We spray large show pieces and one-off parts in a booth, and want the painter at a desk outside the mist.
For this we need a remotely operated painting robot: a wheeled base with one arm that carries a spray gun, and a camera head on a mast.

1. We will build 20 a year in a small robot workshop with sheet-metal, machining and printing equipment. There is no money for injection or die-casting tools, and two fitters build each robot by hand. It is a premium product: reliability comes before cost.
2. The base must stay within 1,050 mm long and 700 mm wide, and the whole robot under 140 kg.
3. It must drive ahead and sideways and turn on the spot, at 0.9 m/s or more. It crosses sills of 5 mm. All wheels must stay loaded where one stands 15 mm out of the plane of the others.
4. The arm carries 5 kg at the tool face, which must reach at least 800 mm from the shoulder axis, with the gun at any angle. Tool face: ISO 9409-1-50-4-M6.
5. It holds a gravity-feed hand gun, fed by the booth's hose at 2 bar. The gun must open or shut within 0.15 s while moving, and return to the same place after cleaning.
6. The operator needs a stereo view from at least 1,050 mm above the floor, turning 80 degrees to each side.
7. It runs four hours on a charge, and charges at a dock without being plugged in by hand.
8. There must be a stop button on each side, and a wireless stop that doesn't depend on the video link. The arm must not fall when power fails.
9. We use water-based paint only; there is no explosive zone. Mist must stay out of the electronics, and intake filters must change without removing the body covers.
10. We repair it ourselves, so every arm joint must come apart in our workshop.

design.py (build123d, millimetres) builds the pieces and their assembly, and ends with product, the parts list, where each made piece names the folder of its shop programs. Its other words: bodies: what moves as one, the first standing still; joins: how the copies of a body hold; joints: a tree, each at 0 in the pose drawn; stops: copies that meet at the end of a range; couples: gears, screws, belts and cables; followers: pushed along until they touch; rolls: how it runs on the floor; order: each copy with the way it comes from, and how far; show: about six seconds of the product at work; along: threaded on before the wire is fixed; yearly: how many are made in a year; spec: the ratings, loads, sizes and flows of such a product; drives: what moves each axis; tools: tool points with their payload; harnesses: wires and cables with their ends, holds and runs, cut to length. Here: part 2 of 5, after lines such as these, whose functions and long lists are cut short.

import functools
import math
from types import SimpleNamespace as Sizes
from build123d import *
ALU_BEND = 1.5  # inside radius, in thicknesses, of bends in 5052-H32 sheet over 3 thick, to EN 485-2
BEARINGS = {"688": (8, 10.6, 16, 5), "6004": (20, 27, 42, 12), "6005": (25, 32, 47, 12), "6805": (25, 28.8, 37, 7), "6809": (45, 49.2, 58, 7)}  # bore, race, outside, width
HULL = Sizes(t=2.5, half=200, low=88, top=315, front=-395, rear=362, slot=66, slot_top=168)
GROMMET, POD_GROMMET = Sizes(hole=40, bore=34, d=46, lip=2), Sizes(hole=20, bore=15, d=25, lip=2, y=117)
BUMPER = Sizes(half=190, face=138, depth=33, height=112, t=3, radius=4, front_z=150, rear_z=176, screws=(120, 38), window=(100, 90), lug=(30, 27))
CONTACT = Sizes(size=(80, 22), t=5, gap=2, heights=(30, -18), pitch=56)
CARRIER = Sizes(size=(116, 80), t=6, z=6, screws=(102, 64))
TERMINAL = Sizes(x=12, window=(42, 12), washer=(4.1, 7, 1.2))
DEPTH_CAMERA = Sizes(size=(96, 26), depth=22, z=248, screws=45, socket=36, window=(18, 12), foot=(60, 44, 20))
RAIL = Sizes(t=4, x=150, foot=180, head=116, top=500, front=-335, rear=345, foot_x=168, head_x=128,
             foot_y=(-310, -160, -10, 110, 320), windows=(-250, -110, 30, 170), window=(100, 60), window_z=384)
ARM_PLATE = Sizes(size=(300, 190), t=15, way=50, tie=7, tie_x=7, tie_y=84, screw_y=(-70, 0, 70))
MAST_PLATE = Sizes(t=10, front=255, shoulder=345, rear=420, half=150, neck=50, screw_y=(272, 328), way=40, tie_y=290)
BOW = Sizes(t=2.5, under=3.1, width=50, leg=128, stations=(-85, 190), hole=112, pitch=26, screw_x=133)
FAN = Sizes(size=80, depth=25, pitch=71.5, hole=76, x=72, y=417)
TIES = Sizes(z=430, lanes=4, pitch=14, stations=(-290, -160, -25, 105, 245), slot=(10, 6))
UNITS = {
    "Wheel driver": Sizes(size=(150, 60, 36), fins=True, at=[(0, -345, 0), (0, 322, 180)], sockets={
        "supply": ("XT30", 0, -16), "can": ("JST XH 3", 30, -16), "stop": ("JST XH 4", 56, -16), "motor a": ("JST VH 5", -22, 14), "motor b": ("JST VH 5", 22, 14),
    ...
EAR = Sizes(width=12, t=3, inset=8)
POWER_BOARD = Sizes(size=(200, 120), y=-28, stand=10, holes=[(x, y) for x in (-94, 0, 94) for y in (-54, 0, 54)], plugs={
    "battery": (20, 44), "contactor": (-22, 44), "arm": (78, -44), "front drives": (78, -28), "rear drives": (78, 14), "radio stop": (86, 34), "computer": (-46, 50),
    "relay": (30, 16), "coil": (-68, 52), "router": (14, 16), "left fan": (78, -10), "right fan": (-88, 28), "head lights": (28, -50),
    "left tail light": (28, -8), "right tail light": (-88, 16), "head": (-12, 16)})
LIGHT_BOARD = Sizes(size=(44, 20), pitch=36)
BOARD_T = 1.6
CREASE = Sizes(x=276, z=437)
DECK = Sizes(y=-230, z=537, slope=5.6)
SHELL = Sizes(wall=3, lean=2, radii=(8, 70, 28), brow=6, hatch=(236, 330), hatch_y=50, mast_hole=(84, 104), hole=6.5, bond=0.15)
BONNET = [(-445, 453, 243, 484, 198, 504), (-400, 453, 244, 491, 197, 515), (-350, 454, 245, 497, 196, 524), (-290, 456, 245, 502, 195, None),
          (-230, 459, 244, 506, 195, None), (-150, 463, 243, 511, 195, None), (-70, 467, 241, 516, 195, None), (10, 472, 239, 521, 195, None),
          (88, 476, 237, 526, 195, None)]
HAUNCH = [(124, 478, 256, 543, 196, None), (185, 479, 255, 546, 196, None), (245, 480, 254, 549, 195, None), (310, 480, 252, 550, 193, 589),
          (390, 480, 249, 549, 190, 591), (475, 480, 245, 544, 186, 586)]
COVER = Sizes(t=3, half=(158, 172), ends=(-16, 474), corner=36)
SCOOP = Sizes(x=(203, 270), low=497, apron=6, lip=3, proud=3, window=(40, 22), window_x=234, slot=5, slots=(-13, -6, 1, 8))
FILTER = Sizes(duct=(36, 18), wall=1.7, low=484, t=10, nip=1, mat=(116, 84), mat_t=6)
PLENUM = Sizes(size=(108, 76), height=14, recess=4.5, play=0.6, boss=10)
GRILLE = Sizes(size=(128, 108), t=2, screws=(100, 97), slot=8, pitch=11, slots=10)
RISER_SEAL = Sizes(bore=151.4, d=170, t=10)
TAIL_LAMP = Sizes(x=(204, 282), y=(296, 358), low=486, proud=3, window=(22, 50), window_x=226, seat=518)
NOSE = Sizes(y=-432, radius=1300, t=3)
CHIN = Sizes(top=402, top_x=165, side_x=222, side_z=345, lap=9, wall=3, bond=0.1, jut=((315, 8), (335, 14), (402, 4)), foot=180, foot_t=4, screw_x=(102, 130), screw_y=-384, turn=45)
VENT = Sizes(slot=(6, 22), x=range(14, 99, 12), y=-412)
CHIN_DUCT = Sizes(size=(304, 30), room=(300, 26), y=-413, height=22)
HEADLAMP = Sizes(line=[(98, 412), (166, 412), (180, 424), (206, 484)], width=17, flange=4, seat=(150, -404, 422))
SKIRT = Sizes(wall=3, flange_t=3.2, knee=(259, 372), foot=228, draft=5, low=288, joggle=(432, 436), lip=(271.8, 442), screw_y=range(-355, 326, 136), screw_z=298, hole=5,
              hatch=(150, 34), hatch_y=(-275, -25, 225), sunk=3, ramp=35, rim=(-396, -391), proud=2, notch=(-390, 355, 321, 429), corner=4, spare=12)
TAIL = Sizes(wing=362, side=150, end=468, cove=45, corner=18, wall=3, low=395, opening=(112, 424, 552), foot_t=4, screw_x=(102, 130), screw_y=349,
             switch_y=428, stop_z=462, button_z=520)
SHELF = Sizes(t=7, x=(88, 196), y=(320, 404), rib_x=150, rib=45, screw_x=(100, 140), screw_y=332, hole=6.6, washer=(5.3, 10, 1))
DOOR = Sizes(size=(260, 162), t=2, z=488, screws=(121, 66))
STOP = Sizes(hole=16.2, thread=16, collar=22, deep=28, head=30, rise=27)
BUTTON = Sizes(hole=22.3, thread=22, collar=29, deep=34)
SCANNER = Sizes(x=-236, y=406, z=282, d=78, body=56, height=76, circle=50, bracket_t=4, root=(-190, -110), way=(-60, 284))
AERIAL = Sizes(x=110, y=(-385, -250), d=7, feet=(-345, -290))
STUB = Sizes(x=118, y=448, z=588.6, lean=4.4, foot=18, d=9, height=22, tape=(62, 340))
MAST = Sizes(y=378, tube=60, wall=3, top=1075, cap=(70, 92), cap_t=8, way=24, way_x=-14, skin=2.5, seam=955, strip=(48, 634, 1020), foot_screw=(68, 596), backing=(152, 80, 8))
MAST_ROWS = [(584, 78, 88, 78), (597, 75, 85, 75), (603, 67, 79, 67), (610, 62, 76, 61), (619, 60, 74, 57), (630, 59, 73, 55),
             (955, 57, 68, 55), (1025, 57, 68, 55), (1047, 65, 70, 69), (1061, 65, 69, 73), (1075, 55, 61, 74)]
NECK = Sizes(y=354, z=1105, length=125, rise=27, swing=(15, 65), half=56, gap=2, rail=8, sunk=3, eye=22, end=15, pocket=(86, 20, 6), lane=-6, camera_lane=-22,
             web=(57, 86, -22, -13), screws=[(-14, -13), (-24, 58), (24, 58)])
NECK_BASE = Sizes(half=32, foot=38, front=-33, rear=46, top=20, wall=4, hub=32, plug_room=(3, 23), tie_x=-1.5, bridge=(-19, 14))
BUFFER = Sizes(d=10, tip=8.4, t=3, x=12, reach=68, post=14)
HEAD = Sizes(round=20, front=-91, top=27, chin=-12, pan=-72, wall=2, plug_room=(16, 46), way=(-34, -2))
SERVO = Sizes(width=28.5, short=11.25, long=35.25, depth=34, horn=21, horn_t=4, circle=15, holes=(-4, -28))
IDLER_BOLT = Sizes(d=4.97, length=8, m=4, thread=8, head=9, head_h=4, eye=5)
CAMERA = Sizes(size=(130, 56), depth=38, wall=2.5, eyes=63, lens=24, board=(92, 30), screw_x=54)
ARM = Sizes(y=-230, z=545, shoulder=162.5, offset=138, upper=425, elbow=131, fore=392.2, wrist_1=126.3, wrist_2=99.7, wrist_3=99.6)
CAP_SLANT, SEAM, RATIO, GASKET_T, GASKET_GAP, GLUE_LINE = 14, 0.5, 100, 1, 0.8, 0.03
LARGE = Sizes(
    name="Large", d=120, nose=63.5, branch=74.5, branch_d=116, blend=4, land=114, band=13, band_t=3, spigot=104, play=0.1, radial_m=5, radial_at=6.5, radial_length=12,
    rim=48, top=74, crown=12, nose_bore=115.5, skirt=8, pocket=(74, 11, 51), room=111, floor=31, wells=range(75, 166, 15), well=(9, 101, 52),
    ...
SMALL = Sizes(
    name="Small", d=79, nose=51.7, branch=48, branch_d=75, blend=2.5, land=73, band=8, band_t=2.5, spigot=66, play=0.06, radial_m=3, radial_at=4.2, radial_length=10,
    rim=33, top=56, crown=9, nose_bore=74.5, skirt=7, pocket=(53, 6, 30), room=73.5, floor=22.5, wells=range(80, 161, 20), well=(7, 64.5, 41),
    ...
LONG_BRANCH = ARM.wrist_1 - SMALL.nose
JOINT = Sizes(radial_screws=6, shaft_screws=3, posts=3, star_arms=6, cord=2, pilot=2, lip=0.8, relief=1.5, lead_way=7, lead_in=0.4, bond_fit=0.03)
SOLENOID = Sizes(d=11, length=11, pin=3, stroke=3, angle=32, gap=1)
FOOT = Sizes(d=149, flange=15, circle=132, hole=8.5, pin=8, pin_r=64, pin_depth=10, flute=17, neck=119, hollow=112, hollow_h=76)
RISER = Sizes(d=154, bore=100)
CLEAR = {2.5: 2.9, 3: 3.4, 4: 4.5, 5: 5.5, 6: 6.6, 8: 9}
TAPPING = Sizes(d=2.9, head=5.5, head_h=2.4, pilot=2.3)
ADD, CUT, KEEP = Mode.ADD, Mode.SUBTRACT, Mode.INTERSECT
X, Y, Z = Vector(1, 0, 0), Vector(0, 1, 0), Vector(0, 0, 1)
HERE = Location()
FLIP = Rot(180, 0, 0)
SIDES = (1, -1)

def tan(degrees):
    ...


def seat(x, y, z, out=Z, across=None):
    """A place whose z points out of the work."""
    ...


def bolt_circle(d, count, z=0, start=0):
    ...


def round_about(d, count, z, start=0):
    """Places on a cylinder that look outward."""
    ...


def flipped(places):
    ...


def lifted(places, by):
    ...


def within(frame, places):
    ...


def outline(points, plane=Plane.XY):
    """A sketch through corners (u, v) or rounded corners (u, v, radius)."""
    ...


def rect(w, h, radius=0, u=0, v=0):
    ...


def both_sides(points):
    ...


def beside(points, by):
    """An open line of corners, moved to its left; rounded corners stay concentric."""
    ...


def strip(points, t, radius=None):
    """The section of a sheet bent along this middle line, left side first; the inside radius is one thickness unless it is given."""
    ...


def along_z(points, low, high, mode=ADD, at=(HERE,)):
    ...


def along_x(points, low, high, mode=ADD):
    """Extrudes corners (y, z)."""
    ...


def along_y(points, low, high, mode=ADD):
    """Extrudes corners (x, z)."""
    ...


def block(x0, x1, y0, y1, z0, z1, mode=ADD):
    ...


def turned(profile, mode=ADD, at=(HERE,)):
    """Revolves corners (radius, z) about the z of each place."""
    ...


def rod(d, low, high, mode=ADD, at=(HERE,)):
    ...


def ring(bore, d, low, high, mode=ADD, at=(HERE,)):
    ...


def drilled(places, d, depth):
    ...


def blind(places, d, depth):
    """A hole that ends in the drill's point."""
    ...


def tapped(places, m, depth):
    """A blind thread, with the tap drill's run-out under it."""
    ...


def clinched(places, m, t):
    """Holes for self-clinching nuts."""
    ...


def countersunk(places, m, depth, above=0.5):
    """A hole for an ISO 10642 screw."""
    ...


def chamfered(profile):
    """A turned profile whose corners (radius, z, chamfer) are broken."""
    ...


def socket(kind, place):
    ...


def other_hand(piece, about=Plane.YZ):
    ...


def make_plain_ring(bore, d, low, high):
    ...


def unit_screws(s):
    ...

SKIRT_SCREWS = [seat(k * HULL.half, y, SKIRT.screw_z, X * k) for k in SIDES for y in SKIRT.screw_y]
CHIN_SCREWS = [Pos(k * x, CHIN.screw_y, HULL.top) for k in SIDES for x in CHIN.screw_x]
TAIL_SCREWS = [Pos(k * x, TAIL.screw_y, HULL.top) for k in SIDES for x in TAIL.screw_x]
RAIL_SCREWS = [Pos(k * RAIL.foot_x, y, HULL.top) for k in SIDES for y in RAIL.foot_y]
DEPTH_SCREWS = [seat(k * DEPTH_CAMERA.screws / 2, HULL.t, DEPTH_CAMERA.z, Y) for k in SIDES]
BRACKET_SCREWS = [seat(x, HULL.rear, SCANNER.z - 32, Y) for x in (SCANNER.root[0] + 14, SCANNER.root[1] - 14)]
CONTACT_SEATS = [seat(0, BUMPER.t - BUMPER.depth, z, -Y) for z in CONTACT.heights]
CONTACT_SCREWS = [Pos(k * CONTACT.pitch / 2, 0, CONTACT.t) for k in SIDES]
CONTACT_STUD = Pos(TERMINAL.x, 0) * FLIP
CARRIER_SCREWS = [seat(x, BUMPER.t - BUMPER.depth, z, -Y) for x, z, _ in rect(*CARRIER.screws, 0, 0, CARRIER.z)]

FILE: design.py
def make_contact_carrier():
    """It insulates the contacts from the bumper; the ring terminals lie on the brass in its windows."""
    s, face = CARRIER, BUMPER.t - BUMPER.depth
    with BuildPart() as carrier:
        along_y(rect(*s.size, 5, 0, s.z), face, face + s.t)
        along_z(rect(*TERMINAL.window, 3), -s.t, 0, CUT, CONTACT_SEATS)
        drilled([p * q for p in CONTACT_SEATS for q in CONTACT_SCREWS], CLEAR[4], CONTACT.t + s.t)
        drilled(CARRIER_SCREWS, 3, s.t)
    return carrier.part


def make_charge_contact():
    with BuildPart() as contact:
        along_z(rect(*CONTACT.size, 3), 0, CONTACT.t)
        drilled(CONTACT_SCREWS + [CONTACT_STUD], 4, CONTACT.t)
    return contact.part


DEPTH_SOCKET = seat(DEPTH_CAMERA.socket, 0, DEPTH_CAMERA.z, Y)


def make_depth_camera():
    s = DEPTH_CAMERA
    with BuildPart() as camera:
        along_y(rect(*s.size, s.size[1] / 2, 0, s.z), -s.depth, 0)
        (top, sole, height), under = s.foot, s.z - s.size[1] / 2
        along_y(both_sides([(sole / 2, under - height, 5), (top / 2, under)]), 6 - s.depth, 0)
        drilled([seat(x, -s.depth, s.z, -Y) for x in (-32, -12, 12, 32)], 13, 2)
        drilled(lifted(DEPTH_SCREWS, -HULL.t), 3, 7)
        socket("USB-C", DEPTH_SOCKET)
    return camera.part


def make_grommet(s=GROMMET):
    with BuildPart() as grommet:
        turned(rect((s.d - s.bore) / 2, HULL.t + 2 * s.lip, 1, (s.d + s.bore) / 4, -HULL.t / 2))
        ring(s.hole, s.d + 2, -HULL.t, 0, CUT)
    return grommet.part


def make_deck_grommet(bore):
    """It is opened at a slit and closed round the laid cables; the slit is drawn shut."""
    return make_grommet(Sizes(**{**vars(GROMMET), "bore": bore}))


SCANNER_SEAT = Pos(SCANNER.x, SCANNER.y, SCANNER.z)
SCANNER_SCREWS = flipped(bolt_circle(SCANNER.circle, 3, 0, 60))
SCANNER_LEAD = seat(SCANNER.d / 2 + 2, 0, 18, X)


def make_scanner_bracket():
    s, t = SCANNER, SCANNER.bracket_t
    edge = HULL.rear + 5 * t
    with BuildPart() as bracket:
        along_x(strip([(HULL.rear + t / 2, s.z - 46), (HULL.rear + t / 2, s.z - t / 2), (edge, s.z - t / 2)], t, ALU_BEND * t), *s.root)
        along_z([(s.root[1], edge - t), (s.root[1], s.y - 10, 10), (s.x + 20, s.y + 32, 20), (s.x - 34, s.y + 32, 28), (s.x - 34, edge - t - 4, 28), (s.root[0], edge - t - 4)],
                s.z - t, s.z)
        drilled(lifted(BRACKET_SCREWS, t), CLEAR[5], t)
        drilled(lifted(within(SCANNER_SEAT, SCANNER_SCREWS), t), CLEAR[4], t)
    return bracket.part


def make_scanner_body():
    with BuildPart() as body:
        turned([(0, 0), (SCANNER.d / 2, 0, 6), (SCANNER.d / 2, SCANNER.body, 2), (0, SCANNER.body)])
        rod(12, -6, 0, ADD, [SCANNER_LEAD])
        drilled(SCANNER_SCREWS, 4, 8)
    return body.part


def make_scanner_hood():
    with BuildPart() as hood:
        turned([(0, SCANNER.body), (SCANNER.d / 2 - 4, SCANNER.body), (SCANNER.d / 2 - 7, SCANNER.height, 4), (0, SCANNER.height)])
    return hood.part


def make_unit(name):
    """A bought electric unit: a case with mounting ears and sockets on top."""
    s = UNITS[name]
    w, d, h = s.size
    with BuildPart() as unit:
        along_z(rect(w, d, 3), 0, h)
        along_z(rect(w + 2 * EAR.width, d, 3), 0, EAR.t)
        drilled(unit_screws(s), CLEAR[4], EAR.t)
        if s.fins:
            along_z(rect(6, 8), 2 * EAR.t, h, CUT, [Pos(x, k * d / 2) for k in SIDES for x in range(-56, 57, 14)])
        for kind, x, y in s.sockets.values():
            socket(kind, Pos(x, y, h))
    return unit.part


def make_power_board():
    with BuildPart() as board:
        along_z(rect(*POWER_BOARD.size), 0, BOARD_T)
        drilled([Pos(x, y, BOARD_T) for x, y in POWER_BOARD.holes], 3.2, BOARD_T)
    return board.part


LIGHT_SCREWS = [Pos(k * LIGHT_BOARD.pitch / 2, 0, BOARD_T) for k in SIDES]


def make_light_board():
    with BuildPart() as board:
        along_z(rect(*LIGHT_BOARD.size), 0, BOARD_T)
        drilled(LIGHT_SCREWS, 3.2, BOARD_T)
    return board.part


# ======== Frame
DECK_PLANE = Pos(0, DECK.y, DECK.z) * Rot(DECK.slope, 0, 0)
BOW_PLACES = [DECK_PLANE * Pos(0, y - DECK.y, -BOW.under) for y in BOW.stations]
BOW_SCREWS = [seat(k * (RAIL.x + BOW.t), j * BOW.pitch / 2, -BOW.hole, X * k) for k in SIDES for j in SIDES]
BOW_NUTS = [Pos(k * BOW.screw_x, 0) for k in SIDES]
DECK_SCREWS = [p * q for p in BOW_PLACES for q in lifted(BOW_NUTS, BOW.under)]
ARM_PLATE_SCREWS = [seat(k * RAIL.head_x, ARM.y + y, RAIL.top, -Z) for k in SIDES for y in ARM_PLATE.screw_y]
MAST_PLATE_SCREWS = [seat(k * RAIL.head_x, y, RAIL.top, -Z) for k in SIDES for y in MAST_PLATE.screw_y]
SHELF_SCREWS = [Pos(k * x, SHELF.screw_y, RAIL.top + MAST_PLATE.t) for k in SIDES for x in SHELF.screw_x]
FAN_SCREWS = [Pos(u, v) for u, v, _ in rect(FAN.pitch, FAN.pitch)]
FOOT_BOLTS, FOOT_PINS = bolt_circle(FOOT.circle, 4, 0, 45), bolt_circle(2 * FOOT.pin_r, 2)


def make_frame_rail_left():
    s, web = RAIL, RAIL.x - RAIL.t / 2
    with BuildPart() as rail:
        along_y(strip([(s.foot, HULL.top + s.t / 2), (web, HULL.top + s.t / 2), (web, s.top - s.t / 2), (s.head, s.top - s.t / 2)], s.t, ALU_BEND * s.t), s.front, s.rear)
        along_z(rect(*s.window, 16), -s.t, 0, CUT, [seat(s.x, y, s.window_z, X) for y in s.windows])
        along_z(rect(*TIES.slot, 2), -s.t, 0, CUT, [seat(s.x, y, TIES.z + (k - 0.5) * TIES.pitch, X) for y in TIES.stations for k in range(TIES.lanes + 1)])
        drilled([p * q for p in BOW_PLACES for q in BOW_SCREWS[:2]], 4, s.t + BOW.t)
        drilled(lifted(RAIL_SCREWS + ARM_PLATE_SCREWS + MAST_PLATE_SCREWS, s.t), CLEAR[6], s.t)
    return rail.part


def make_frame_rail_right():
    return other_hand(make_frame_rail_left())


def make_deck_bow():
    half = RAIL.x + BOW.t / 2
    with BuildPart() as bow:
        along_y(strip(both_sides([(half, -BOW.leg), (half, -BOW.t / 2)]), BOW.t), -BOW.width / 2, BOW.width / 2)
        drilled(BOW_SCREWS, CLEAR[4], BOW.t)
        clinched(BOW_NUTS, 4, BOW.t)
    return bow.part


ARM_PLATE_TOP = Pos(0, ARM.y, RAIL.top + ARM_PLATE.t)
ARM_TIE_HOLES = [Pos(k * ARM_PLATE.tie_x, ARM_PLATE.tie_y) for k in SIDES]
RISER_H = ARM.z - RAIL.top - ARM_PLATE.t


def make_arm_plate():
    s = ARM_PLATE
    with BuildPart() as plate:
        along_z(rect(*s.size, 10), -s.t, 0)
        drilled([HERE], s.way, s.t)
        drilled(ARM_TIE_HOLES, s.tie, s.t)  # for the tie that keeps the base joint's twist from the controller's plug
        drilled(FOOT_BOLTS, 8, s.t)
        drilled(FOOT_PINS, FOOT.pin, s.t)
        drilled(within(ARM_PLATE_TOP.inverse(), ARM_PLATE_SCREWS), 6, s.t)
    return plate.part


def arm_riser_profile():
    return chamfered([(RISER.bore / 2, 0, 0.5), (RISER.d / 2, 0, 0.5), (RISER.d / 2, RISER_H, 1), (RISER.bore / 2, RISER_H, 0.5)])


def make_arm_riser():
    with BuildPart() as riser:
        turned(arm_riser_profile())
        rod(FOOT.hole, 0, RISER_H, CUT, FOOT_BOLTS)
        rod(FOOT.pin + 0.2, 0, RISER_H, CUT, FOOT_PINS)
    return riser.part


def make_fan():
    with BuildPart() as fan:
        along_z(rect(FAN.size, FAN.size, 5), 0, FAN.depth)
        ring(32, FAN.hole, 0, FAN.depth, CUT)
        with Locations([p * Rot(40, 0, 0) for p in bolt_circle(53, 7, FAN.depth / 2)]):
            Box(24, 18, 1.2)
        rod(CLEAR[4], 0, FAN.depth, CUT, FAN_SCREWS)
    return fan.part


# ======== Skin
def shell_line(row, inset):
    """Half the top shell's section at a station, from the crease to the deck's edge."""
    y, belt, shoulder_x, shoulder_z, deck_x, top = row
    top = top or DECK.z + (y - DECK.y) * tan(DECK.slope)
    corners = [(CREASE.x - SHELL.lean, belt), (shoulder_x, shoulder_z), (deck_x, top)]
    line = beside([(CREASE.x, CREASE.z), *((*p, r) for p, r in zip(corners, SHELL.radii)), (0, top)], inset)
    return [(line[0][0], CREASE.z), *line[1:-1]]


@functools.cache
def shell_body(inset):
    """All that lies under the top shell's outer face, or this far inside it: bonnet, the step of the scoops, haunch."""
    with BuildPart() as body:
        for rows in (BONNET[:4], BONNET[3:], [BONNET[-1], HAUNCH[0]], HAUNCH[:3], HAUNCH[2:]):
            loft([outline(both_sides(shell_line(row, inset)), Plane.XZ.offset(-row[0] - inset / 3)) for row in rows])
    return body.part


def nose_disc(ahead, z):
    """The plan of the nose, this far ahead of the visor's face."""
    return Face(Wire.make_circle(NOSE.radius + ahead, Plane((0, NOSE.y + NOSE.radius, z))))


def behind_nose(ahead, mode):
    extrude(nose_disc(ahead, 0), MAST.top, mode=mode)


def tail_line(inset=0):
    """Half the tail's plan, from the flank to the middle."""
    return beside([(CREASE.x + 10, TAIL.wing), (TAIL.side, TAIL.wing, TAIL.cove), (TAIL.side, TAIL.end, TAIL.corner), (0, TAIL.end)], inset)


SCOOP_Y, TAIL_LAMP_Y = (BONNET[-1][0] + HAUNCH[0][0]) / 2, sum(TAIL_LAMP.y) / 2
SHELL_WINDOWS = [rect(*SHELL.hatch, 25, 0, SHELL.hatch_y), rect(*SHELL.mast_hole, 12, 0, MAST.y), rect(RISER.d + 3, RISER.d + 3, (RISER.d + 3) / 2, 0, ARM.y),
                 *(rect(*SCOOP.window, 7, k * SCOOP.window_x, SCOOP_Y) for k in SIDES), *(rect(*TAIL_LAMP.window, 7, k * TAIL_LAMP.window_x, TAIL_LAMP_Y) for k in SIDES)]
AERIAL_FEED = DECK_PLANE * Pos(AERIAL.x, AERIAL.feet[0] - DECK.y, -1)
STUB_FEEDS = [Pos(k * STUB.x, STUB.y, STUB.z) * Rot(-STUB.lean, 0, 0) for k in SIDES]
SLEEVE_SCREWS = [Pos(k * MAST.foot_screw[0], MAST.y, MAST.foot_screw[1]) for k in SIDES]
SHELL_HOLES = DECK_SCREWS + [AERIAL_FEED] + STUB_FEEDS


def make_top_shell():
    with BuildPart() as shell:
        add(shell_body(0))
        add(shell_body(SHELL.wall), mode=CUT)
        behind_nose(SHELL.brow, KEEP)
        along_z(both_sides([(CREASE.x + 10, 2 * NOSE.y), *tail_line()[:-1]]), 0, MAST.top, KEEP)
        extrude([outline(window) for window in SHELL_WINDOWS], MAST.top, dir=Z, mode=CUT)
        rod(SHELL.hole, -2 * SHELL.wall, 2, CUT, SHELL_HOLES)
        drilled(SLEEVE_SCREWS, TAPPING.pilot, 12)
    return shell.part


def make_sleeve_backing():
    """Bonded under the shell round the mast, it takes the sleeve's screws."""
    width, depth, t = MAST.backing
    with BuildPart() as backing:
        along_z(rect(width, depth, 12, 0, MAST.y + 12 - depth / 2), CREASE.z, MAST.top)
        along_z(rect(*SHELL.mast_hole, 12, 0, MAST.y), CREASE.z, MAST.top, CUT)
        add(shell_body(SHELL.wall + SHELL.bond), mode=KEEP)
        along_z(rect(width, 2 * depth, 0, 0, MAST.y), CREASE.z, HAUNCH[4][-1] - SHELL.wall - t, CUT)
        drilled(SLEEVE_SCREWS, TAPPING.pilot, 2 * t + SHELL.wall)
    return backing.part


def make_deck_cover():
    s = COVER
    with BuildPart() as cover:
        along_z(both_sides([(s.half[0], s.ends[0], s.corner), (s.half[1], s.ends[1], s.corner)]), 0, s.t)
        rod(RISER.d + 4, 0, s.t, CUT)
        countersunk(lifted(within(DECK_PLANE.inverse(), DECK_SCREWS), s.t), 4, s.t)
    return cover.part


def overlay(plan, proud, low=CREASE.z + 20):
    """A patch that lies on the top shell."""
    along_z(plan, low, MAST.top)
    add(shell_body(-proud), mode=KEEP)
    add(shell_body(-SHELL.bond), mode=CUT)


def make_scoop_left():
    (x0, x1), y0, y1 = SCOOP.x, BONNET[-1][0] - SCOOP.apron, HAUNCH[0][0] - SCOOP.lip
    with BuildPart() as scoop:
        overlay([(x0, y1 - 6), (x0 + 10, y0, 8), (x1 - 14, y0, 8), (x1, SCOOP_Y), (x1, y1), (x0, y1)], SCOOP.proud, SCOOP.low)
        with BuildPart():  # a duct that holds the filter
            along_z(rect(*(side + 2 * FILTER.wall for side in FILTER.duct), 5 + FILTER.wall, SCOOP.window_x, SCOOP_Y), FILTER.low, MAST.top)
            along_z(rect(*FILTER.duct, 5, SCOOP.window_x, SCOOP_Y), FILTER.low, MAST.top, CUT)
            add(shell_body(-SCOOP.proud / 2), mode=KEEP)
        along_z(rect(SCOOP.slot, FILTER.duct[1] - 1, 2), 0, MAST.top, CUT, [Pos(SCOOP.window_x + x, SCOOP_Y) for x in SCOOP.slots])
    return scoop.part


def make_scoop_filter():
    with BuildPart() as pad:
        along_z(rect(*(side + FILTER.nip for side in FILTER.duct), 5), 0, FILTER.t)
    return pad.part


def make_riser_seal():
    return make_plain_ring(RISER_SEAL.bore, RISER_SEAL.d, 0, RISER_SEAL.t)


def make_scoop_right():
    return other_hand(make_scoop_left())


def tail_light_seat(side):
    """The light board hangs under the lens with its lamps looking up."""
    return seat(side * TAIL_LAMP.window_x, TAIL_LAMP_Y, TAIL_LAMP.seat - BOARD_T, Z, Y)


def make_tail_lens_left():
    s = TAIL_LAMP
    posts = within(tail_light_seat(1), LIGHT_SCREWS)
    with BuildPart() as lens:
        overlay(rect(s.x[1] - s.x[0], s.y[1] - s.y[0], 5, sum(s.x) / 2, TAIL_LAMP_Y), s.proud, s.low)
        with BuildPart():
            rod(7, 0, 80, ADD, posts)
            add(shell_body(-s.proud / 2), mode=KEEP)
        rod(TAPPING.pilot, 0, 10, CUT, posts)
    return lens.part


def make_tail_lens_right():
    return other_hand(make_tail_lens_left())


def make_aerial():
    s = AERIAL
    with BuildPart() as aerial:
        along_z(rect(s.d, s.y[1] - s.y[0], 3, s.x, sum(s.y) / 2), CREASE.z + 20, MAST.top)
        along_z(rect(18, 22, 7), CREASE.z + 20, MAST.top, ADD, [Pos(s.x, y) for y in s.feet])
        add(shell_body(-s.d), mode=KEEP)
        add(shell_body(-0.05), mode=CUT)
    return aerial.part


def make_stub_aerial():
    s = STUB
    with BuildPart() as stub:
        turned([(0, 0), (s.foot / 2, 0), (s.foot / 2, 4, 2), (s.d / 2, 6), (s.d / 2, s.height, 4), (0, s.height)])
    return stub.part


def skirt_line(inset=0):
    line = beside([(SKIRT.foot, HULL.top), (*SKIRT.knee, 12), (CREASE.x, CREASE.z)], inset)
    return [(line[0][0] - 0.3 * inset, HULL.top), line[1], (line[2][0], CREASE.z)]


def skirt_x(z):
    """Where the flank's outer face lies at this height."""
    (x0, z0), (x1, z1) = SKIRT.knee, (CREASE.x, CREASE.z) if z > SKIRT.knee[1] else (SKIRT.foot, HULL.top)
    return x0 + (x1 - x0) * (z - z0) / (z1 - z0)


@functools.cache
def skirt_body(inset):
    """All that lies behind a flank's outer face, or this far inside it: screw flange, foot, knee, and a joggle that tucks its lip under the top shell."""
    s, back = SKIRT, HULL.half - SKIRT.spare
    flange = HULL.half + (s.wall if inset else s.flange_t)  # the hot sheet thins least here
    top, slope = s.lip[1] + s.spare, Vector(CREASE.z - s.knee[1], 0, s.knee[0] - CREASE.x).normalized()
    line = [(flange, s.low - s.spare), (flange, HULL.top - (s.foot - flange) * tan(s.draft), s.wall), (s.foot, HULL.top, 7), (*s.knee, 12),
            (skirt_x(s.joggle[0]), s.joggle[0], 7), (s.lip[0], s.joggle[1], 2), (s.lip[0], top)]
    section = beside(line, inset) + [(back, top + (s.lip[0] - back) * tan(s.draft)), (back, s.low - s.spare - 2)]
    middle, shrink = (CREASE.z + s.knee[1]) / 2 - 2, 2 * (s.wall - inset) * tan(s.ramp / 2)
    with BuildPart() as body:
        along_y(section, s.rim[1], TAIL.wing + 2 * s.spare)
        step = Vector(s.proud, s.rim[0] - s.rim[1])  # up to the raised rim beside the visor
        extrude(outline(section, Plane.XZ.offset(-s.rim[1])), step.length, dir=step.normalized())
        along_y([(x + s.proud, *rest) for x, *rest in section], NOSE.y - s.spare, s.rim[0])
        for y in s.hatch_y:
            place = seat(skirt_x(middle), y, middle, slope) * Pos(0, 0, -inset)
            loft([place * outline(rect(*(side - shrink + 2 * run for side in s.hatch), 7 - shrink / 2 + run), Plane.XY.offset(run * tan(s.ramp)))
                  for run in (1, -s.sunk / tan(s.ramp))], ruled=True, mode=CUT)
    return body.part


def skirt_edge():
    """The trim line (y, z): it follows the nose, and lip and foot stop short of visor and tail."""
    s, (front, rear, low, high), r = SKIRT, SKIRT.notch, SKIRT.corner
    nose = [(NOSE.y + NOSE.radius - math.sqrt((NOSE.radius + SHELL.brow) ** 2 - skirt_x(z) ** 2), z) for z in (high, s.knee[1], low)]
    return [(front, s.lip[1]), (front, high, r), *nose, (front, low, r), (front, s.low), (rear, s.low), (rear, low, r), (TAIL.wing, low), (TAIL.wing, high), (rear, high, r), (rear, s.lip[1])]


def make_flank_left():
    """It is screwed on from outside, and comes off with the top shell in place."""
    with BuildPart() as flank:
        add(skirt_body(0))
        add(skirt_body(SKIRT.wall), mode=CUT)
        along_x(skirt_edge(), HULL.half - 1, 2 * CREASE.x, KEEP)
        rod(SKIRT.hole, 0, SKIRT.flange_t, CUT, SKIRT_SCREWS)  # wide, for the plastic's growth in the warm
    return flank.part


def make_flank_right():
    return other_hand(make_flank_left())


def chin_line(inset=0):
    return beside([(CHIN.side_x, HULL.top), (CHIN.side_x, CHIN.side_z), (CHIN.top_x, CHIN.top, 20), (0, CHIN.top)], inset)


def make_chin():
    """It is turned as it lies in the powder, from corner to corner."""
    s = CHIN
    with BuildPart() as hollow:
        along_y(both_sides([(s.side_x - s.lap, HULL.top + s.wall), *chin_line(s.lap)[1:3]]), 2 * NOSE.y, 0)
        loft([nose_disc(jut - s.wall, z) for z, jut in s.jut], ruled=True, mode=KEEP)
    with BuildPart() as chin:
        along_y(both_sides(chin_line()[:-1]), 2 * NOSE.y, 0)
        loft([nose_disc(jut, z) for z, jut in s.jut], ruled=True, mode=KEEP)
        behind_nose(s.bond, CUT)
        add(hollow.part, mode=CUT)
        with BuildPart():  # the foot reaches back onto the hull
            block(-s.foot, s.foot, NOSE.y - 7, s.screw_y + 7, HULL.top, HULL.top + s.foot_t)
            behind_nose(2, KEEP)
        duct, low = CHIN_DUCT, HULL.top - CHIN_DUCT.height  # it spreads the air over a mat much larger than the slots
        along_z(rect(*(side + 2 * FILTER.wall for side in duct.size), 5 + FILTER.wall, 0, duct.y), low, HULL.top + 1)
        along_z(rect(*duct.size, 5, 0, duct.y), low, low + FILTER.t, CUT)
        along_z(rect(*duct.room, 5, 0, duct.y), low, HULL.top, CUT)
        rod(CLEAR[4], 0, s.foot_t, CUT, CHIN_SCREWS)
        vents = [Pos(k * x, VENT.y, HULL.top) for k in SIDES for x in VENT.x]
        along_z(rect(*VENT.slot, VENT.slot[0] / 2), 0, s.foot_t, CUT, vents)  # the cooling air leaves here, down over the depth camera
    return chin.part.rotate(Axis.Z, s.turn, transform=True)


def make_chin_filter():
    with BuildPart() as mat:
        along_z(rect(*(side + FILTER.nip for side in CHIN_DUCT.size), 5), 0, FILTER.t)
    return mat.part


LAMP_BARS = [HEADLAMP.line[:2], HEADLAMP.line[2:]]  # they show through the visor, and share a flange behind it


def lamp_outline(middle, extra):
    first, last = (Vector(end) + (Vector(end) - Vector(inner)).normalized() * extra for end, inner in (middle[:2], middle[:-3:-1]))
    line = [(first.X, first.Y), *middle[1:-1], (last.X, last.Y)]
    return beside(line, HEADLAMP.width / 2 + extra) + beside(line, -HEADLAMP.width / 2 - extra)[::-1]


def toward_nose_centre(points, mode):
    """Runs corners (x, z) square through the curved visor."""
    sections = []
    for y in (NOSE.y - 5, NOSE.y + 45):
        reach = NOSE.y + NOSE.radius - y
        sections.append(outline([(p[0] * reach / math.sqrt(NOSE.radius ** 2 - p[0] ** 2), p[1]) for p in points], Plane.XZ.offset(-y)))
    loft(sections, ruled=True, mode=mode)


def visor_outline():
    play = SHELL.wall + 1
    brow, flank, chin = shell_line(BONNET[0], play + 1), skirt_line(play), chin_line(CHIN.lap)
    return both_sides([p[:2] for p in (chin[2], chin[1], (chin[0][0], HULL.top + 1), (flank[0][0], HULL.top + 1), flank[1], flank[2], *brow[1:])])


def visor_slots():
    return [[(k * x, z) for x, z, _ in lamp_outline(bar, 1)] for k in SIDES for bar in LAMP_BARS]


def make_visor():
    with BuildPart() as visor:
        toward_nose_centre(visor_outline(), ADD)
        behind_nose(0, KEEP)
        behind_nose(-NOSE.t, CUT)
        for slot in visor_slots():
            toward_nose_centre(slot, CUT)
    return visor.part


def head_light_seat(side):
    x, y, z = HEADLAMP.seat
    return seat(side * x, y + BOARD_T, z, -Y)


def make_head_lens_left():
    posts = within(head_light_seat(1), LIGHT_SCREWS)
    with BuildPart() as lens:
        along_y(lamp_outline(HEADLAMP.line, HEADLAMP.flange), NOSE.y - 5, 0)
        behind_nose(-NOSE.t, KEEP)
        for bar in LAMP_BARS:
            along_y(lamp_outline(bar, 0), NOSE.y - 5, 0)
        behind_nose(1.5, KEEP)
        behind_nose(-NOSE.t - 3, CUT)
        with BuildPart():
            rod(7, 0, 30, ADD, posts)
            behind_nose(-NOSE.t - 1, KEEP)
        rod(TAPPING.pilot, 0, 10, CUT, posts)
    return lens.part


def make_head_lens_right():
    return other_hand(make_head_lens_left())


TAIL_INSET = 1
DOOR_SCREWS = [seat(k * DOOR.screws[0], TAIL.end - TAIL_INSET, DOOR.z + j * DOOR.screws[1], Y) for k in SIDES for j in SIDES]


def switch_seat(side, z):
    return seat(side * (TAIL.side - TAIL_INSET), TAIL.switch_y, z, X * side)


TAIL_SLOPE = [(TAIL.wing + 2, HULL.top), (TAIL.end + 10, TAIL.low + 8)]


def intake(side):
    """On the inner face of the tail's sloping floor; z is the way the air goes."""
    (y0, z0, _), (y1, z1, _) = beside(TAIL_SLOPE, TAIL.wall)
    return seat(side * FAN.x, FAN.y, z0 + (FAN.y - y0) * (z1 - z0) / (y1 - y0), Vector(0, z0 - z1, y1 - y0).normalized())


FAN_SEAT, MAT_SEAT = Pos(0, 0, PLENUM.height), Pos(0, 0, -TAIL.wall)
GRILLE_SEAT = MAT_SEAT * FLIP
GRILLE_SCREWS = [Pos(u, v) for u, v, _ in rect(*GRILLE.screws)]


def make_filter_grille():
    """It nips the mat's rim, and comes off from below when the mat is changed."""
    s = GRILLE
    with BuildPart() as grille:
        along_z(rect(*s.size, 6), 0, s.t)
        along_z(rect(s.slot, PLENUM.size[1], s.slot / 2), 0, s.t, CUT, GridLocations(s.pitch, 0, s.slots, 1).locations)
        rod(CLEAR[3], 0, s.t, CUT, GRILLE_SCREWS)
    return grille.part


def make_tail_filter():
    with BuildPart() as mat:
        along_z(rect(*FILTER.mat, 5), 0, FILTER.mat_t)
    return mat.part


def tail_room(inset, front):
    along_z([(0, front), (CREASE.x + 10, front), *tail_line(inset)], HULL.top, MAST.top)
    slope = beside(TAIL_SLOPE, inset - TAIL_INSET)
    along_x([(slope[0][0], HULL.top - 1), *slope, (TAIL.end + 10, HULL.top - 1)], 0, CREASE.x + 10, CUT)


def tail_plenum(place):
    """A closed box between mat and fan, so that the fan draws only filtered air from outside."""
    s, wall, at = PLENUM, TAIL.wall, [place]
    ledge, inserts, screws = s.recess - wall, within(place * FAN_SEAT, FAN_SCREWS), within(place * GRILLE_SEAT, GRILLE_SCREWS)
    along_z(rect(*(side + 2 * wall for side in FILTER.mat), 8), -1, s.recess, ADD, at)
    along_z(rect(*(side + 2 * wall for side in s.size), 8), 0, s.height, ADD, at)
    rod(s.boss, -11, -1, ADD, screws)
    along_z(rect(*(side + s.play for side in FILTER.mat), 5), -wall - 1, ledge, CUT, at)
    along_z(rect(*s.size, 5), 0, s.height - wall, CUT, at)
    rod(FAN.hole - 2, 0, s.height, CUT, at)
    rod(s.boss, ledge - s.height, 0, ADD, inserts)
    drilled(inserts, 5, 8)
    drilled(screws, TAPPING.pilot, 9)


def tail_shelf():
    """A ribbed shelf beside the switches, screwed down on the mast plate."""
    s, (inner, outer), (front, rear), low = SHELF, SHELF.x, SHELF.y, RAIL.top + MAST_PLATE.t
    with BuildPart(mode=Mode.PRIVATE) as shelf:
        along_z([(inner, front, 6), (s.rib_x + TAIL.wall, front), (outer, TAIL.wing - 2), (outer, rear), (TAIL.side - 10, rear), (inner, MAST_PLATE.shoulder, 6)], low, low + s.t)
        along_x([(front, low), (rear, low), (rear, low + s.rib), (front, low + 2 * s.t)], s.rib_x, s.rib_x + TAIL.wall)
        along_z([(0, front), (CREASE.x + 10, front), *tail_line(TAIL_INSET + 1)], HULL.top, MAST.top, KEEP)
        rod(s.hole, 0, s.t, CUT, SHELF_SCREWS[:2])
    add(shelf.part)


@functools.cache
def tail_half():
    s = TAIL
    with BuildPart() as inside:
        add(shell_body(SHELL.wall + 0.5))
        along_y(both_sides(skirt_line(SKIRT.wall + 0.6)), s.wing - 20, s.end)
    with BuildPart() as hollow:
        tail_room(TAIL_INSET + s.wall, s.wing - 20)
    with BuildPart() as tail:
        tail_room(TAIL_INSET, s.wing - 10)
        add(hollow.part, mode=CUT)
        add(inside.part, mode=KEEP)
        block(s.screw_x[0] - 10, s.screw_x[1] + 10, s.screw_y - 8, s.wing + 2, HULL.top, HULL.top + s.foot_t)
        rod(CLEAR[4], 0, s.foot_t, CUT, TAIL_SCREWS[:2])
        half, low, high = s.opening
        along_y(rect(2 * half, high - low, 12, 0, (low + high) / 2), s.end - 10, s.end, CUT)
        rod(9, -10, -1, ADD, DOOR_SCREWS[:2])
        drilled(DOOR_SCREWS[:2], TAPPING.pilot, 10)
        drilled([switch_seat(1, s.stop_z)], STOP.hole, s.wall + 1)
        tail_shelf()
        tail_plenum(intake(1))
    return tail.part


def make_tail_left():
    """Only this half has a hole for the battery isolator."""
    with BuildPart() as tail:
        add(tail_half())
        drilled([switch_seat(1, TAIL.button_z)], BUTTON.hole, TAIL.wall + 1)
    return tail.part


def make_tail_right():
    return other_hand(tail_half())

def make_service_door():
    face = TAIL.end - TAIL_INSET
    with BuildPart() as door:
        along_y(rect(*DOOR.size, 12, 0, DOOR.z), face, face + DOOR.t)
        rod(CLEAR[3], 0, DOOR.t, CUT, DOOR_SCREWS)
    return door.part


def make_switch_body(s):
    """Collar and threaded neck of a panel switch."""
    with BuildPart() as body:
        rod(s.collar, 0, 5)
        rod(s.thread, -s.deep, 0)
    return body.part


def make_switch_nut(s):
    with BuildPart() as nut:
        ring(s.thread, s.collar, -TAIL.wall - 4, -TAIL.wall)
    return nut.part


def make_stop_knob():
    with BuildPart() as knob:
        turned([(0, 5), (7, 5), (7, 13), (STOP.head / 2, 15), (STOP.head / 2, STOP.rise, 5), (0, STOP.rise)])
    return knob.part


def make_isolator():
    with BuildPart() as switch:
        add(make_switch_body(BUTTON))
        along_z(rect(9, 34, 3), 5, 24)
    return switch.part


# ======== Mast and head
MAST_AXIS, MAST_WAY = Pos(0, MAST.y), Pos(MAST.way_x, MAST.y)
MAST_CAP_TOP = MAST.top - MAST.skin
NECK_FRAME = Pos(0, NECK.y, NECK.z)
NECK_SCREWS = [Pos(x, NECK.y + y, MAST.top) for x, y in NECK.screws]


def make_mast_plate():
    s = MAST_PLATE
    with BuildPart() as plate:
        along_z(both_sides([(s.half, s.front, 8), (s.half, s.shoulder, 8), (s.neck + 30, s.shoulder, 10), (s.neck, s.rear, 10)]), RAIL.top, RAIL.top + s.t)
        rod(s.way, RAIL.top, RAIL.top + s.t, CUT, [MAST_AXIS])
        drilled(MAST_PLATE_SCREWS, 6, s.t)
        drilled(SHELF_SCREWS, 5, s.t)
        along_z(rect(8, 14, 3), RAIL.top, RAIL.top + s.t, CUT, [Pos(x, s.tie_y) for x in (-24, -8, 8)])  # for cable ties
    return plate.part


MAST_TUBE_ENDS = (RAIL.top + MAST_PLATE.t, MAST_CAP_TOP - MAST.cap_t)


def make_mast_tube():
    with BuildPart() as tube:
        along_z(rect(MAST.tube, MAST.tube), *MAST_TUBE_ENDS)
        along_z(rect(MAST.tube - 2 * MAST.wall, MAST.tube - 2 * MAST.wall), *MAST_TUBE_ENDS, CUT)
    return tube.part


def make_mast_cap():
    with BuildPart() as cap:
        along_z(rect(*MAST.cap, 12, 0, MAST.y), MAST_CAP_TOP - MAST.cap_t, MAST_CAP_TOP)
        rod(MAST.way, MAST_CAP_TOP - MAST.cap_t, MAST_CAP_TOP, CUT, [MAST_WAY])
        drilled(NECK_SCREWS, 4, MAST.skin + MAST.cap_t)
    return cap.part


def mast_loft(rows, inset, mode):
    """The cladding's section has a blunt ridge in front and a flat back."""
    sections = []
    for z, half, front, back in rows:
        line = beside([(0, -front), (0.36 * half, -front, 22), (half, -0.45 * front, 26), (half, 0.55 * back, 24), (0.58 * half, back, 16), (0, back)], inset)
        sections.append(outline(both_sides(line[1:-1]), Plane((0, MAST.y, z))))
    loft(sections, ruled=True, mode=mode)


def make_mast_sleeve():
    rows = [row for row in MAST_ROWS if row[0] <= MAST.seam]
    lip = [(MAST.seam + z, *rows[-1][1:]) for z in (-8, 0, 10)]
    with BuildPart() as sleeve:
        mast_loft(rows, 0, ADD)
        mast_loft(lip[1:], MAST.skin + 0.3, ADD)
        mast_loft(rows[:-1] + lip[:1], MAST.skin + 0.5, CUT)
        mast_loft(lip[::2], 2 * MAST.skin, CUT)
        with BuildPart():  # a sunk screw on each side of the flared foot
            rod(10, -10, 10, ADD, SLEEVE_SCREWS)
            mast_loft(rows, 1, KEEP)
        rod(6.5, 0, 20, CUT, SLEEVE_SCREWS)
        drilled(SLEEVE_SCREWS, CLEAR[3], 12)
        add(shell_body(-0.05), mode=CUT)
    return sleeve.part


def make_mast_crown():
    rows = [row for row in MAST_ROWS if row[0] >= MAST.seam]
    with BuildPart() as crown:
        mast_loft(rows, 0, ADD)
        mast_loft(rows[:-1] + [(MAST_CAP_TOP, *rows[-1][1:])], MAST.skin, CUT)
        rod(MAST.way, MAST_CAP_TOP, MAST.top, CUT, [MAST_WAY])
        drilled(NECK_SCREWS, CLEAR[4], MAST.skin)
    return crown.part


def make_mast_strip():
    (width, low, high), back = MAST.strip, MAST.y + min(row[3] for row in MAST_ROWS)
    with BuildPart() as inlay:
        along_y(rect(width, high - low, 12, 0, (low + high) / 2), back, back + 2)
    return inlay.part


HORN_SCREWS = bolt_circle(SERVO.circle, 4, 0, 45)
SERVO_BACK = -SERVO.horn_t - SERVO.depth
SERVO_SCREWS = [seat(SERVO.width / 2, y, SERVO_BACK + SERVO.depth / 2, X) for y in SERVO.holes]
SERVO_SOCKETS = [seat(0, -18, SERVO_BACK, -Z), seat(0, -SERVO.long, -23, -Y)]
RAIL_X = NECK.half + NECK.gap
NECK_SERVO, TILT_SERVO = seat(NECK_BASE.half + SERVO.horn_t, 0, 0, X, Z), seat(RAIL_X, 0, 0, X, -Z)
PAN_SERVO = seat(0, HEAD.pan, HEAD.top + SERVO.horn_t, Z, -Y)
IDLER_SEAT, POST_SEAT = seat(-NECK.half, 0, 0, -X), seat(-NECK_BASE.half, 0, 0, -X)
HUB_LENGTH, POST_LENGTH = RAIL_X - NECK_SERVO.position.X, NECK.half - NECK_BASE.half
POST_SCREWS = [FLIP, Pos(0, 0, POST_LENGTH)]


def servo_outline(play):
    return rect(SERVO.width + play, SERVO.short + SERVO.long + 2 * play, 2, -play / 2, (SERVO.short - SERVO.long) / 2)


def make_servo_case():
    with BuildPart() as case:
        along_z(servo_outline(0), SERVO_BACK, -SERVO.horn_t)
        rod(8.05, -12, 0, CUT)
        drilled(SERVO_SCREWS, 2.5, 5)
        for place in SERVO_SOCKETS:
            socket("JST EH 3", place)
    return case.part


def make_servo_horn():
    with BuildPart() as horn:
        rod(SERVO.horn, 0.3 - SERVO.horn_t, 0)
        rod(8, -12, 0)
        drilled(HORN_SCREWS, 2.5, SERVO.horn_t)
    return horn.part


def servo_pocket(place):
    along_z(servo_outline(0.4), SERVO_BACK, 0, CUT, [place])
    rod(CLEAR[2.5], 0, 12, CUT, within(place, SERVO_SCREWS))
    rod(5.4, 2.5, 12, CUT, within(place, SERVO_SCREWS))


BUFFER_SEAT = Rot(NECK.swing[0], 0, 0) * Pos(BUFFER.x, BUFFER.reach, NECK.web[2] - BUFFER.t)


def make_neck_buffer():
    with BuildPart() as buffer:
        turned([(0, 0), (BUFFER.d / 2, 0), (BUFFER.tip / 2, -BUFFER.t), (0, -BUFFER.t)])
    return buffer.part


def make_neck_base():
    """A narrow tongue that grows out of the crown, just wide enough for the servo and its plug."""
    s, low, screws = NECK_BASE, MAST.top - NECK.z, within(NECK_FRAME.inverse(), NECK_SCREWS)
    left, back, (bridge_x, bridge_y) = s.wall - s.half, s.half - SERVO.depth, s.bridge
    with BuildPart() as base:
        along_x([(s.front, low), (s.rear, low), (s.rear, s.top, 12), (-22, s.top, 16)], -s.foot, s.foot)
        along_y(both_sides([(s.foot, low), (s.half, -s.hub / 2 - 2), (s.half, s.top, 3)]), s.front, s.rear, KEEP)
        along_z(both_sides([(s.foot - 18, s.front), (s.foot, s.front + 17), (s.foot, s.rear)]), low, s.top, KEEP)  # the mast's facets run on
        along_z(rect(68, 40, 6, 0, s.rear), low, low + s.wall)
        rear, front = (tuple((BUFFER_SEAT * Pos(0, k * BUFFER.post / 2)).position)[1:] for k in SIDES)
        along_x([(44, low), (rear[0], low), rear, front, (44, front[1])], BUFFER.x - BUFFER.post / 2, BUFFER.x + BUFFER.post / 2)  # the unpowered neck rests here
        block(left, back - s.wall, -6, s.rear - s.wall, low, s.top - s.wall, CUT)
        block(left, back - s.wall, 12, s.rear, -12, s.top, CUT)  # the wires leave here
        block(left, back, -6, 30, -10, 10, CUT)
        block(*s.plug_room, SERVO.long, s.rear, -8, 8, CUT)  # window to the servo's second socket
        along_x([(s.rear - y, z) for z, y in both_sides([(5.5, 6), (5.5, 0), (2.5, 0), (2.5, 3)])], s.tie_x - 2, s.tie_x + 2, CUT)  # tunnel for its lead's tie
        block(bridge_x - 2, bridge_x + 2, -6, bridge_y, low, low + 12)  # bridge for a cable tie
        block(bridge_x - 2, bridge_x + 2, 0, bridge_y - 2, low + 3, low + 9, CUT)
        servo_pocket(NECK_SERVO)
        drilled([POST_SEAT], CLEAR[4], s.wall)
        rod(CLEAR[4], 0, s.wall, CUT, screws)
        rod(8.5, s.wall, 60, CUT, screws)
    return base.part


def neck_hub_profile():
    """Its recess centres it on the servo's horn."""
    r, horn, rim = NECK_BASE.hub / 2, SERVO.horn / 2 + 0.05, 1 - SERVO.horn_t
    return chamfered([(0, 0), (horn, 0), (horn, rim, 0.3), (r, rim, 0.5), (r, HUB_LENGTH, 1.5), (0, HUB_LENGTH)])


def make_neck_hub():
    with BuildPart() as hub:
        turned(neck_hub_profile())
        rod(CLEAR[2.5], 0, HUB_LENGTH, CUT, HORN_SCREWS)
    return hub.part


def neck_post_profile():
    r = NECK_BASE.hub / 2
    return chamfered([(0, 0), (r, 0, 0.5), (r, POST_LENGTH, 1.5), (0, POST_LENGTH)])


def make_neck_post():
    with BuildPart() as post:
        turned(neck_post_profile())
        drilled(POST_SCREWS[1:], IDLER_BOLT.m, POST_LENGTH)
    return post.part


WEB_SCREWS = [seat(RAIL_X + NECK.rail, y, sum(NECK.web[2:]) / 2, X) for y in (NECK.web[0] + 6, NECK.web[1] - 6)]
IDLER_WEB_SCREWS = within(Pos(-2 * (RAIL_X + NECK.rail), 0), flipped(WEB_SCREWS))


def rail_eyes(side):
    return [seat(side * (RAIL_X + NECK.rail), y, 0, X * side) for y in (0, NECK.length)]


def rail_outline():
    s, (start, end, low, _) = NECK, NECK.web
    return [(-s.end, -s.end + 1, 13), (start - 6, low - 3, 20), (end + 6, low - 3, 20), (s.length + s.end, -s.end + 1, 13), (s.length + s.end, s.end, 14), (-s.end, s.end, 14)]


def rail_pocket():
    return rect(*NECK.pocket[:2], 6, NECK.length / 2, 1)


def neck_rail(side):
    """One side of the lower neck link, which runs along y; it is hollowed on its inner side."""
    s, screws = NECK, WEB_SCREWS if side > 0 else IDLER_WEB_SCREWS
    along_x(rail_outline(), *sorted((side * RAIL_X, side * (RAIL_X + s.rail))))
    along_x(rail_pocket(), -RAIL_X - s.pocket[2], RAIL_X + s.pocket[2], CUT)
    drilled(rail_eyes(side), s.eye, s.sunk)
    drilled(screws, TAPPING.head + 1, s.sunk)
    drilled(screws, CLEAR[3], s.rail)


def make_neck_drive_rail():
    with BuildPart() as rail:
        neck_rail(1)
        drilled([p * q for p in rail_eyes(1) for q in HORN_SCREWS], CLEAR[2.5], NECK.rail)
    return rail.part


def make_neck_idler_rail():
    with BuildPart() as rail:
        neck_rail(-1)
        drilled(rail_eyes(-1), IDLER_BOLT.eye, NECK.rail)
    return rail.part


def make_neck_web():
    start, end, low, high = NECK.web
    with BuildPart() as web:
        block(-RAIL_X, RAIL_X, start, end, low, high)
        rod(TAPPING.pilot, -NECK.rail - 10, 0, CUT, WEB_SCREWS + IDLER_WEB_SCREWS)
        along_z(rect(3, 6), low, high, CUT, [Pos(lane + 4 * k, (start + end) / 2) for lane in (NECK.lane, NECK.camera_lane) for k in SIDES])  # for cable ties
    return web.part


def make_head_link():
    s = HEAD
    side = [(s.front, s.chin, 5), (-38, -s.round, 20), (s.round, -s.round, 18), (s.round, s.round, 18), (-40, s.top, 20), (s.front, s.top, 3)]
    with BuildPart() as link:
        along_x(side, -NECK.half, NECK.half)
        with BuildPart(mode=CUT):  # hollow, but for the servos' seats and the bosses
            along_x(beside(side[-1:] + side + side[:1], s.wall)[1:-1], s.wall - NECK.half, NECK.half - s.wall)
            block(s.plug_room[0], NECK.half, -SERVO.long - 2.5, SERVO.short + 2.5, -s.round, 17, CUT)
            block(-SERVO.long - 2.5, SERVO.short + 2.5, s.front, s.pan + 17, s.top - SERVO.depth - s.wall, s.top, CUT)
            block(-NECK.half, -41, -12, 8, -7, s.top, CUT)
            block(-27, -13, -12, -8, 12, s.top, CUT)
        block(-44, 16, -54, 6, -s.round, 17, CUT)
        block(s.wall - NECK.half, -SERVO.long, s.pan - 12, -40, -6, 22, CUT)
        along_z(rect(20, 18, 4), 0, NECK.half, CUT, [PAN_SERVO * SERVO_SOCKETS[1]])  # window to the pan servo's plug
        block(10, 24, -30, -2, -10, 10, CUT)
        block(*s.plug_room, -54, -SERVO.long, -s.round, 10, CUT)  # room at the tilt servo's second socket
        block(NECK.camera_lane - 10, NECK.lane + 10, 0, s.round, -s.round, 2, CUT)
        rod(15, 0, s.top, CUT, [Pos(*s.way)])  # way for the camera's wires
        along_y([(-27, 17), (-27, 12), (-13, 12), (-13, 17), (-17, 17), (-17, 14), (-23, 14), (-23, 17)], -12, -8)  # bridges for cable ties
        block(-46, -34, -9, 5, 10, 24, CUT)
        along_y([(-46, 12), (-41, 12), (-41, 24), (-43, 24), (-43, 15), (-46, 15)], s.way[1] - 2, s.way[1] + 2)
        servo_pocket(TILT_SERVO)
        servo_pocket(PAN_SERVO)
        drilled([IDLER_SEAT], 5, IDLER_BOLT.thread + 1)
    return link.part


CAMERA_Z = CAMERA.size[1] / 2
EYES = [seat(k * CAMERA.eyes / 2, 0, CAMERA_Z, -Y) for k in SIDES]
CAMERA_SOCKET = seat(0, 4, CAMERA_Z, Y)
CASE_SCREWS = [Pos(k * CAMERA.screw_x, 0, CAMERA_Z + 3) for k in SIDES]


@functools.cache
def camera_case():
    s, (w, h) = CAMERA, CAMERA.size
    with BuildPart() as case:
        along_y(rect(w, h, 22, 0, CAMERA_Z), -s.depth / 2, s.depth / 2)
        fillet(case.faces().filter_by(Axis.Y).edges(), 5)
        along_y(rect(s.board[0] - 4, h - 2 * s.wall, 8, 0, CAMERA_Z), s.wall - s.depth / 2, s.depth / 2 - s.wall, CUT)
        along_y(rect(s.board[0] + 0.4, s.board[1] + 0.2, 0, 0, CAMERA_Z), -0.1, 4.1, CUT)
        rod(s.lens + 0.4, 0, s.depth, CUT, EYES)
        rod(s.lens + 10, s.depth / 2 - 1, s.depth, CUT, EYES)
        rod(10, 0, s.depth, CUT, [CAMERA_SOCKET])
    return case.part


def make_camera_tray():
    with BuildPart() as tray:
        add(camera_case())
        split(bisect_by=Plane.XY.offset(CAMERA_Z), keep=Keep.BOTTOM)
        rod(CLEAR[2.5], 0, CAMERA.wall, CUT, HORN_SCREWS)
        drilled(CASE_SCREWS, TAPPING.pilot, 12)
    return tray.part


def make_camera_lid():
    with BuildPart() as lid:
        add(camera_case())
        split(bisect_by=Plane.XY.offset(CAMERA_Z), keep=Keep.TOP)
        drilled(CASE_SCREWS, CLEAR[3], 3)
        rod(6.5, 0, CAMERA_Z, CUT, CASE_SCREWS)
    return lid.part


def make_stereo_module():
    s = CAMERA
    with BuildPart() as module:
        along_y(rect(*s.board, 0, 0, CAMERA_Z), 0, 4)
        turned([(0, 0), (s.lens / 2, 0), (s.lens / 2, s.depth / 2), (s.lens / 2 - 3, s.depth / 2), (s.lens / 2 - 4, s.depth / 2 - 2), (0, s.depth / 2 - 0.5)], ADD, EYES)
        socket("JST GH 5", CAMERA_SOCKET)
    return module.part


# ======== Arm joints
def branch_face(length):
    """The end of a housing's branch; z leaves it."""
    return seat(length, 0, 0, X, Z)


def rim_plane(j):
    return Pos(0, 0, j.rim) * Rot(0, -CAP_SLANT, 0)


def radial_screws(j):
    return round_about(j.land, JOINT.radial_screws, -j.radial_at, 30)


def gear_screws(j):
    return flipped(bolt_circle(j.gear_circle, j.gear_screws, j.seat, 180 / j.gear_screws))


def output_screws(j):
    return flipped(bolt_circle(j.out_circle, j.gear_screws, j.face))


def shaft_screws(j):
    return bolt_circle(j.input_circle, JOINT.shaft_screws, j.input)


def board_posts(j):
    return bolt_circle(2 * j.post_r, JOINT.posts, 0, 60)


def wells(j):
    """Lightening holes; a joint's "well" gives their diameter, circle and depth."""
    return [Rot(0, 0, k * angle) * Pos(j.well[1] / 2, 0, j.floor) for angle in j.wells for k in SIDES]


def solenoid_seat(j):
    return Pos((Rot(0, 0, SOLENOID.angle) * Pos(j.pin_r, 0, j.star - SOLENOID.length - SOLENOID.gap)).position)


def lead_way(j):
    return seat(j.stator / 2 - 2, 0, j.shoulder + JOINT.lead_way / 2 - 1, X)


def coupling(j, face):
    """The socket that takes an output flange or a collar: a bore, a land for the band, and radial screw holes."""
    rod(j.spigot, -j.band - 0.5, 0, CUT, [face])
    turned([(0, 0), (j.spigot / 2 + 0.4, 0), (j.spigot / 2, -0.4), (0, -0.4)], CUT, [face])
    ring(j.land, j.d + 2, -j.band, 0, CUT, [face])
    countersunk(within(face, radial_screws(j)), j.radial_m, (j.land - j.spigot) / 2 + 1)


SEATS = {1: "reducer", 2: "stator", 4: "bearing"}


def housing_bores(j):
    """Diameter and end of each step, from the nose inward: flange room, reducer, stator, windings, bearing.
    The reducer locates the motor shaft; the rear bearing's outer ring finds its place in a plain bore and is bonded there."""
    return [(j.nose_bore, j.seat), (j.gear_d, j.gear_end + 1), (j.stator + 0.05, j.shoulder), (j.stator - 2, j.wall), (BEARINGS[j.bearing][2] + JOINT.bond_fit, j.floor)]


def housing_body(j, length, top):
    """The barrel and its branch, blended where they meet."""
    with BuildPart(mode=Mode.PRIVATE) as body:
        rod(j.d, SEAM - j.nose, top, ADD, [Rot(0, 0, 180)])
        rod(j.branch_d, -length, 0, ADD, [branch_face(length)])
        fillet(body.edges().filter_by(GeomType.BSPLINE), j.blend)
    add(body.part)


def make_housing(j, length):
    pocket_d, pocket_z, pocket_floor = j.pocket
    with BuildPart() as housing:
        housing_body(j, length, j.top)
        split(bisect_by=Plane(rim_plane(j)), keep=Keep.BOTTOM)
        mouth = SEAM - j.nose
        for k, (d, end) in enumerate(housing_bores(j)):
            lead_in = [(d / 2 + JOINT.lead_in, mouth), (d / 2, mouth + JOINT.lead_in)] if k == 0 or k in SEATS else [(d / 2, mouth)]
            lead_out = [(d / 2, end - JOINT.lead_in), (d / 2 + JOINT.lead_in, end)] if end == j.floor else [(d / 2, end)]
            turned([(0, mouth), *lead_in, *lead_out, (0, end)], CUT)
            mouth = end
        rod(j.room, j.floor, j.top, CUT)
        rod(pocket_d, pocket_floor, length, CUT, [seat(0, 0, pocket_z, X)])
        coupling(j, branch_face(length))
        rod(JOINT.lead_way, -2, length, CUT, [lead_way(j)])
        rod(SOLENOID.d + 0.1, 0, SOLENOID.length, CUT, [solenoid_seat(j)])
        tapped(gear_screws(j), j.gear_m, j.gear_length - j.gear_flange_t + 1)
        tapped(lifted(board_posts(j), j.floor), j.post_m, 7)
        blind(wells(j), j.well[0], j.well[2])
    return housing.part


def make_large_housing():
    return make_housing(LARGE, LARGE.branch)


def make_small_housing():
    return make_housing(SMALL, SMALL.branch)


def make_long_housing():
    return make_housing(SMALL, LONG_BRANCH)


def post_top(j):
    return j.floor + j.stand + BOARD_T + j.upper_post


def cap_screws(j):
    return lifted(board_posts(j), post_top(j) + j.cap_length - 6)
